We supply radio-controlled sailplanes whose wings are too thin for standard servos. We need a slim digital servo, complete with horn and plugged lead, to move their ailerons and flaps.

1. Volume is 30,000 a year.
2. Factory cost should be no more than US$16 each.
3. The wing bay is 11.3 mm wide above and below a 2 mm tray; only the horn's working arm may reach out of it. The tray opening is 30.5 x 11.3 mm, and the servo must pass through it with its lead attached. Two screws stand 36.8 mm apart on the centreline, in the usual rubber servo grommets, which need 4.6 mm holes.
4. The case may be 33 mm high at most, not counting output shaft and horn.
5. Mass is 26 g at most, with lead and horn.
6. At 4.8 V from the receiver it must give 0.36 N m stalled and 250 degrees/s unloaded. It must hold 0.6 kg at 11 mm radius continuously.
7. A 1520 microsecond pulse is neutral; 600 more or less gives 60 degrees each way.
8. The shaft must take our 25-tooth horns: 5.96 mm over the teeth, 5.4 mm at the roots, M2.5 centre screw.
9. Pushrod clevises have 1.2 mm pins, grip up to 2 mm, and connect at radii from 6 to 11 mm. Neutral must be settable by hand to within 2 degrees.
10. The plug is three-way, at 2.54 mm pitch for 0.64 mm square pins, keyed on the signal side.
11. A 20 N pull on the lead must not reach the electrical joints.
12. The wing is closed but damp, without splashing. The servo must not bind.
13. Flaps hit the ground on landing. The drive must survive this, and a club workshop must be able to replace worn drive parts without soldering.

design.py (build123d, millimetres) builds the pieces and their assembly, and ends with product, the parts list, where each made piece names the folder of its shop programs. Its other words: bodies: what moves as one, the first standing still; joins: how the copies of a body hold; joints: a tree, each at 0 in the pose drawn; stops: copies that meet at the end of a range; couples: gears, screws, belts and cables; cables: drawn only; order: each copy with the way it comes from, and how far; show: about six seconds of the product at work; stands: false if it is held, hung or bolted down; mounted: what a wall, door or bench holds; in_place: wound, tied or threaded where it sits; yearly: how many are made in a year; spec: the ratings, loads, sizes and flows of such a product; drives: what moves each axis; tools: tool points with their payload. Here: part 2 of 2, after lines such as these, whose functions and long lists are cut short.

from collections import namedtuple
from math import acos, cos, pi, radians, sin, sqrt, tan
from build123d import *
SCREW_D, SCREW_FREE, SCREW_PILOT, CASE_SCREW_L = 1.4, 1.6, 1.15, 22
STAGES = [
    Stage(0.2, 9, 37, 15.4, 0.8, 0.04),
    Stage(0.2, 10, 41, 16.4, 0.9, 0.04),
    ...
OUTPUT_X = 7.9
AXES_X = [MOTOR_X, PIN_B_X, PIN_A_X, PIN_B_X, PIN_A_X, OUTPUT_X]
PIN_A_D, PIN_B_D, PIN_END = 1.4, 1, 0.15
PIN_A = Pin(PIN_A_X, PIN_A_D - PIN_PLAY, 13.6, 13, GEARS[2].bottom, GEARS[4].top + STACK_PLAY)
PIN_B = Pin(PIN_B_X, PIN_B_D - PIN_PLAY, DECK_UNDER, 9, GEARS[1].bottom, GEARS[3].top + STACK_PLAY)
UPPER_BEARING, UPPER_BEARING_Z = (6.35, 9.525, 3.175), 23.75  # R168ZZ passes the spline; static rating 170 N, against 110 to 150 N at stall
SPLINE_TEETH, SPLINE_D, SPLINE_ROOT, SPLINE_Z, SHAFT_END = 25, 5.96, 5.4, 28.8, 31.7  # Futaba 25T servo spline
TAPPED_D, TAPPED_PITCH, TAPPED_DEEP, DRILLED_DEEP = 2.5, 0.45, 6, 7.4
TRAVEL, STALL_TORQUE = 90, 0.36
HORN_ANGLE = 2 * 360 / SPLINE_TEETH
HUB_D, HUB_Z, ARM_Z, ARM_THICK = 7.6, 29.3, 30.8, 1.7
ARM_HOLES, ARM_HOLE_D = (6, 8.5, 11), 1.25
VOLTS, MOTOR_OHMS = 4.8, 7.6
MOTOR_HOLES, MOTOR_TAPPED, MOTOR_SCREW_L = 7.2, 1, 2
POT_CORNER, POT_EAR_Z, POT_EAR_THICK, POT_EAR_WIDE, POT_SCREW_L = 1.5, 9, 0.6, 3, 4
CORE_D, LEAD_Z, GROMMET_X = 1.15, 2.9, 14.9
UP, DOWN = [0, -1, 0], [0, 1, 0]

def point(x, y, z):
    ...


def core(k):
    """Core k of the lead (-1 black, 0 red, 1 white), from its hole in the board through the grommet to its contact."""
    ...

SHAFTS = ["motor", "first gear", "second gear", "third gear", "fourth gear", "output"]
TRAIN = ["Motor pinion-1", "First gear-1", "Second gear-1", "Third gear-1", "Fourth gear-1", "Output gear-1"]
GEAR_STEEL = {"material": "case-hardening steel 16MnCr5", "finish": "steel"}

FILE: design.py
CASE_PLASTIC = {"material": "PBT-GF30", "finish": "#1d1d20 plastic"}  # it hardly swells, so the gears keep their centres
MOTOR = {"bought": "brushed DC motor M10, flat can 10 x 8 x 11.8, neodymium magnets, 4.8 V, 21000 rpm, stall 1.25 mN m at 0.63 A", "material": "steel", "finish": "zinc steel"}
POT = {"bought": "servo potentiometer 7.4 mm, 5k linear, 220 deg, slit D shaft 2 x 1.5, board legs"}
R168 = {"bought": "ball bearing R168ZZ 6.35 x 9.525 x 3.175", "material": "bearing steel 100Cr6", "finish": "steel"}
MR63 = {"bought": "ball bearing MR63ZZ 3 x 6 x 2.5", "material": "bearing steel 100Cr6", "finish": "steel"}
PLUG_UNIT = {"bought": "servo plug Futaba J, 3 ways at 2.54, crimp contacts 3 A"}

product = {
    "name": "Slim digital servo",
    "yearly": 30000,
    "pieces": {
        "Top case": {"folder": "top_case", **CASE_PLASTIC},
        "Middle case": {"folder": "middle_case", **CASE_PLASTIC},
        "Cover": {"folder": "cover", **CASE_PLASTIC},
        "Horn": {"folder": "horn", "material": "PA6-GF30", "finish": "#17171a plastic"},
        "Grommet": {"folder": "grommet", "material": "TPU", "finish": "black rubber"},  # it bonds to the cores' PVC
        "Label": {"folder": "label", "material": "PET", "finish": "#29251b plastic"},
        "First gear": {"folder": "first_gear", **GEAR_STEEL},
        "Second gear": {"folder": "second_gear", **GEAR_STEEL},
        "Third gear": {"folder": "third_gear", **GEAR_STEEL},
        "Fourth gear": {"folder": "fourth_gear", **GEAR_STEEL},
        "Output gear": {"folder": "output_gear", **GEAR_STEEL,
                        "threads": [{"male": False, "d": TAPPED_D, "pitch": TAPPED_PITCH, "from": [0, 0, SHAFT_END], "to": [0, 0, SHAFT_END - TAPPED_DEEP]}]},
        "Board": {"folder": "board", "material": "FR4", "finish": "green plastic"},
        "Motor": {**MOTOR, "grams": 3.3,
                  "threads": [{"male": False, "d": SCREW_D, "pitch": 0.3, "from": [x, 0, 0], "to": [x, 0, -MOTOR_TAPPED]} for x in (-MOTOR_HOLES / 2, MOTOR_HOLES / 2)]},
        "Motor rotor": {**MOTOR, "finish": "steel", "grams": 1.2},
        "Motor pinion": {"bought": "motor pinion, module 0.2, 9 teeth, shift 0.5, for a 1 mm shaft", "material": "brass C360", "finish": "brass", "grams": 0.04},
        "Potentiometer": {**POT, "material": "PBT-GF30", "finish": "#2f6b3a plastic", "grams": 0.6},
        "Potentiometer shaft": {**POT, "material": "acetal (POM)", "finish": "white plastic", "grams": 0.06},
        "Upper bearing outer": {**R168, "grams": 0.4},
        "Upper bearing inner": {**R168, "grams": 0.2},
        "Lower bearing outer": {**MR63, "grams": 0.19},
        "Lower bearing inner": {**MR63, "grams": 0.08},
        "Gear pin A": {"bought": f"straight pin {PIN_A_D:.1f} e6 x {PIN_A.long}, hardened and ground", "material": "bearing steel 100Cr6", "finish": "steel", "grams": 0.16},
        "Gear pin B": {"bought": f"straight pin {PIN_B_D:.1f} e6 x {PIN_B.long}, hardened and ground", "material": "bearing steel 100Cr6", "finish": "steel", "grams": 0.06},
        "Case screw": {"bought": f"TAPPING {SCREW_D}x{CASE_SCREW_L}", "material": "steel", "finish": "nickel"},
        "Potentiometer screw": {"bought": f"TAPPING {SCREW_D}x{POT_SCREW_L}", "material": "steel", "finish": "nickel"},
        "Motor screw": {"bought": f"precision pan head screw M1.4 x {MOTOR_SCREW_L}, cross recess, with a locking patch", "material": "steel", "finish": "nickel", "grams": 0.05,
                        "threads": [{"male": True, "d": SCREW_D, "pitch": 0.3, "from": [0, 0, 0], "to": [0, 0, -MOTOR_SCREW_L]}]},
        "Horn screw": {"bought": "ISO7045 M2.5x6", "finish": "blackened steel"},  # with a locking patch, which the standard's name leaves out
        "Plug": {**PLUG_UNIT, "material": "PA6", "finish": "#2a2a2c plastic", "grams": 0.2},
        "Plug contact": {**PLUG_UNIT, "material": "phosphor bronze", "finish": "gold", "grams": 0.1},
        "Twist tie": {"bought": "twist tie 3 x 100, PVC on steel wire, knotted round the lead", "material": "PVC", "finish": "#111113 plastic", "grams": 0.25},
    },
    "bodies": {
        "case": ["Middle case-1"],
        "motor": ["Motor rotor-1", "Motor pinion-1"],
        "first gear": ["First gear-1"],
        "second gear": ["Second gear-1"],
        "third gear": ["Third gear-1"],
        "fourth gear": ["Fourth gear-1"],
        "output": ["Output gear-1", "Horn-1", "Horn screw-1", "Upper bearing inner-1", "Lower bearing inner-1", "Potentiometer shaft-1"],
    },
    # Pins and bearings stay in the case halves; the gears come out by hand
    "joins": [
        ["Motor pinion-1", "Motor rotor-1", "press"],
        ["Gear pin A-1", "Middle case-1", "press"],
        ["Gear pin B-1", "Middle case-1", "press"],
        ["Lower bearing outer-1", "Middle case-1", "press"],
        ["Upper bearing outer-1", "Top case-1", "press"],
        ["Potentiometer shaft-1", "Output gear-1", "press"],
        ["Board-1", "Motor-1", "solder"],
        ["Board-1", "Potentiometer-1", "solder"],
        ["Label-1", "Top case-1", "glue"],
    ],
    # The range is from stop to stop; the usual pulses ask for 60 degrees each way
    "joints": [
        {"name": "output", "type": "hinge", "on": "case", "moves": "output", "at": point(OUTPUT_X, 0, UPPER_BEARING_Z), "axis": UP, "range": [-TRAVEL, TRAVEL]},
        *[{"name": name, "type": "hinge", "on": "case", "moves": name, "at": point(x, 0, stage.z), "axis": UP} for name, x, stage in zip(SHAFTS, AXES_X, STAGES)],
    ],
    "stops": [{"joint": "output", "at": end, "between": ["Output gear-1", "Middle case-1"]} for end in (-TRAVEL, TRAVEL)],
    # Teeth and pins leave 1.2 degrees of play at the horn; the potentiometer reads the output itself
    "couples": [{"follows": SHAFTS[k], "drive": SHAFTS[k + 1], "ratio": -STAGES[k].wheel / STAGES[k].pinion, "between": TRAIN[k:k + 2]} for k in range(4, -1, -1)],
    "drives": [{"joint": "output", "by": ["Motor-1", "Motor rotor-1"], "rated": STALL_TORQUE / 5, "peak": STALL_TORQUE, "speed": 250, "brake": False}],
    "tools": [{"on": "Horn-1", "at": point(OUTPUT_X + ARM_HOLES[-1] * cos(radians(HORN_ANGLE)), ARM_HOLES[-1] * sin(radians(HORN_ANGLE)), ARM_Z + ARM_THICK), "payload_kg": 0.6}],
    # Rails: 4.8 V from the receiver by the red and black cores (26 AWG, contacts for 3 A), 0.6 A at stall; 3.3 V from regulator U2, 5 mA.
    # Motor: its tags stand in the board, fed from the 4.8 V rail by the H-bridge of MOSFETs Q1, Q2, Q4 and Q5 (1.7 A).
    # Potentiometer: its three legs stand in the board: ground, 3.3 V, and the wiper to the ADC of controller U1.
    # Command: pulses on the white core, through R1 to U1, which times them by resonator Y1. It has no brake, fan or stop button; failsafe is the receiver's.
    "cables": [{"d": CORE_D, "finish": f"{colour} plastic", "through": core(k)} for k, colour in ((-1, "black"), (0, "#c8281e"), (1, "white"))],
    "order": [
        {"put": ["Middle case-1"]},
        {"group": "motor", "steps": [{"put": ["Motor-1", "Motor rotor-1"]}, {"put": ["Motor pinion-1"], "from": UP, "travel": 4}]},
        {"put": ["@motor"], "from": DOWN, "travel": 20},
        {"put": ["Motor screw-1"], "from": UP, "travel": 6},
        {"put": ["Potentiometer-1", "Potentiometer shaft-1"], "from": DOWN, "travel": 18},
        {"put": ["Potentiometer screw-1"], "from": DOWN, "travel": 16},
        # The board drops onto the motor's tags and the potentiometer's legs, which are soldered from below. Lead and grommet are already on it, and follow it in
        {"put": ["Board-1"], "from": DOWN, "travel": 5},
        {"put": ["Grommet-1"], "from": DOWN, "travel": 7},
        {"put": ["Lower bearing outer-1", "Lower bearing inner-1"], "from": UP, "travel": 6},
        {"put": ["Gear pin A-1", "Gear pin B-1"], "from": UP, "travel": 5},
        {"put": ["First gear-1"], "from": UP, "travel": 12},
        {"put": ["Second gear-1"], "from": UP, "travel": 12},
        {"put": ["Third gear-1"], "from": UP, "travel": 10},
        {"put": ["Fourth gear-1"], "from": UP, "travel": 9},
        {"put": ["Output gear-1"], "from": UP, "travel": 15},
        # The spline enters the upper bearing 8 before the top case seats, and guides it onto the pins and the lips
        {"group": "top", "steps": [{"put": ["Top case-1"]}, {"put": ["Upper bearing outer-1", "Upper bearing inner-1"], "from": DOWN, "travel": 11}]},
        {"put": ["@top"], "from": UP, "travel": 16},
        {"put": ["Cover-1"], "from": DOWN, "travel": 5},
        {"put": [f"Case screw-{k}" for k in (1, 2, 3, 4)], "from": DOWN, "travel": CASE_SCREW_L + 2},
        {"put": ["Label-1"], "from": UP, "travel": 3},
        {"put": ["Horn-1"], "from": UP, "travel": 5},
        {"put": ["Horn screw-1"], "from": UP, "travel": 8},
        {"put": ["Plug-1", "Plug contact-1", "Plug contact-2", "Plug contact-3"], "from": [1, 0, 0], "travel": 10},
        {"put": ["Twist tie-1"], "in_place": "tied"},
    ],
    "show": [
        {"move": {"output": 60}, "seconds": 1},
        {"move": {"output": -60}, "seconds": 1.5},
        {"move": {"output": 85}, "seconds": 1.5},
        {"move": {"output": -85}, "seconds": 1.5},
        {"move": {"output": 0}, "seconds": 1},
    ],
    "stands": False,
    "mounted": ["Top case-1"],
    "spec": {"grams": 23, "volts": VOLTS, "loads": [{"joint": "output", "newton_metres": STALL_TORQUE}]},
}
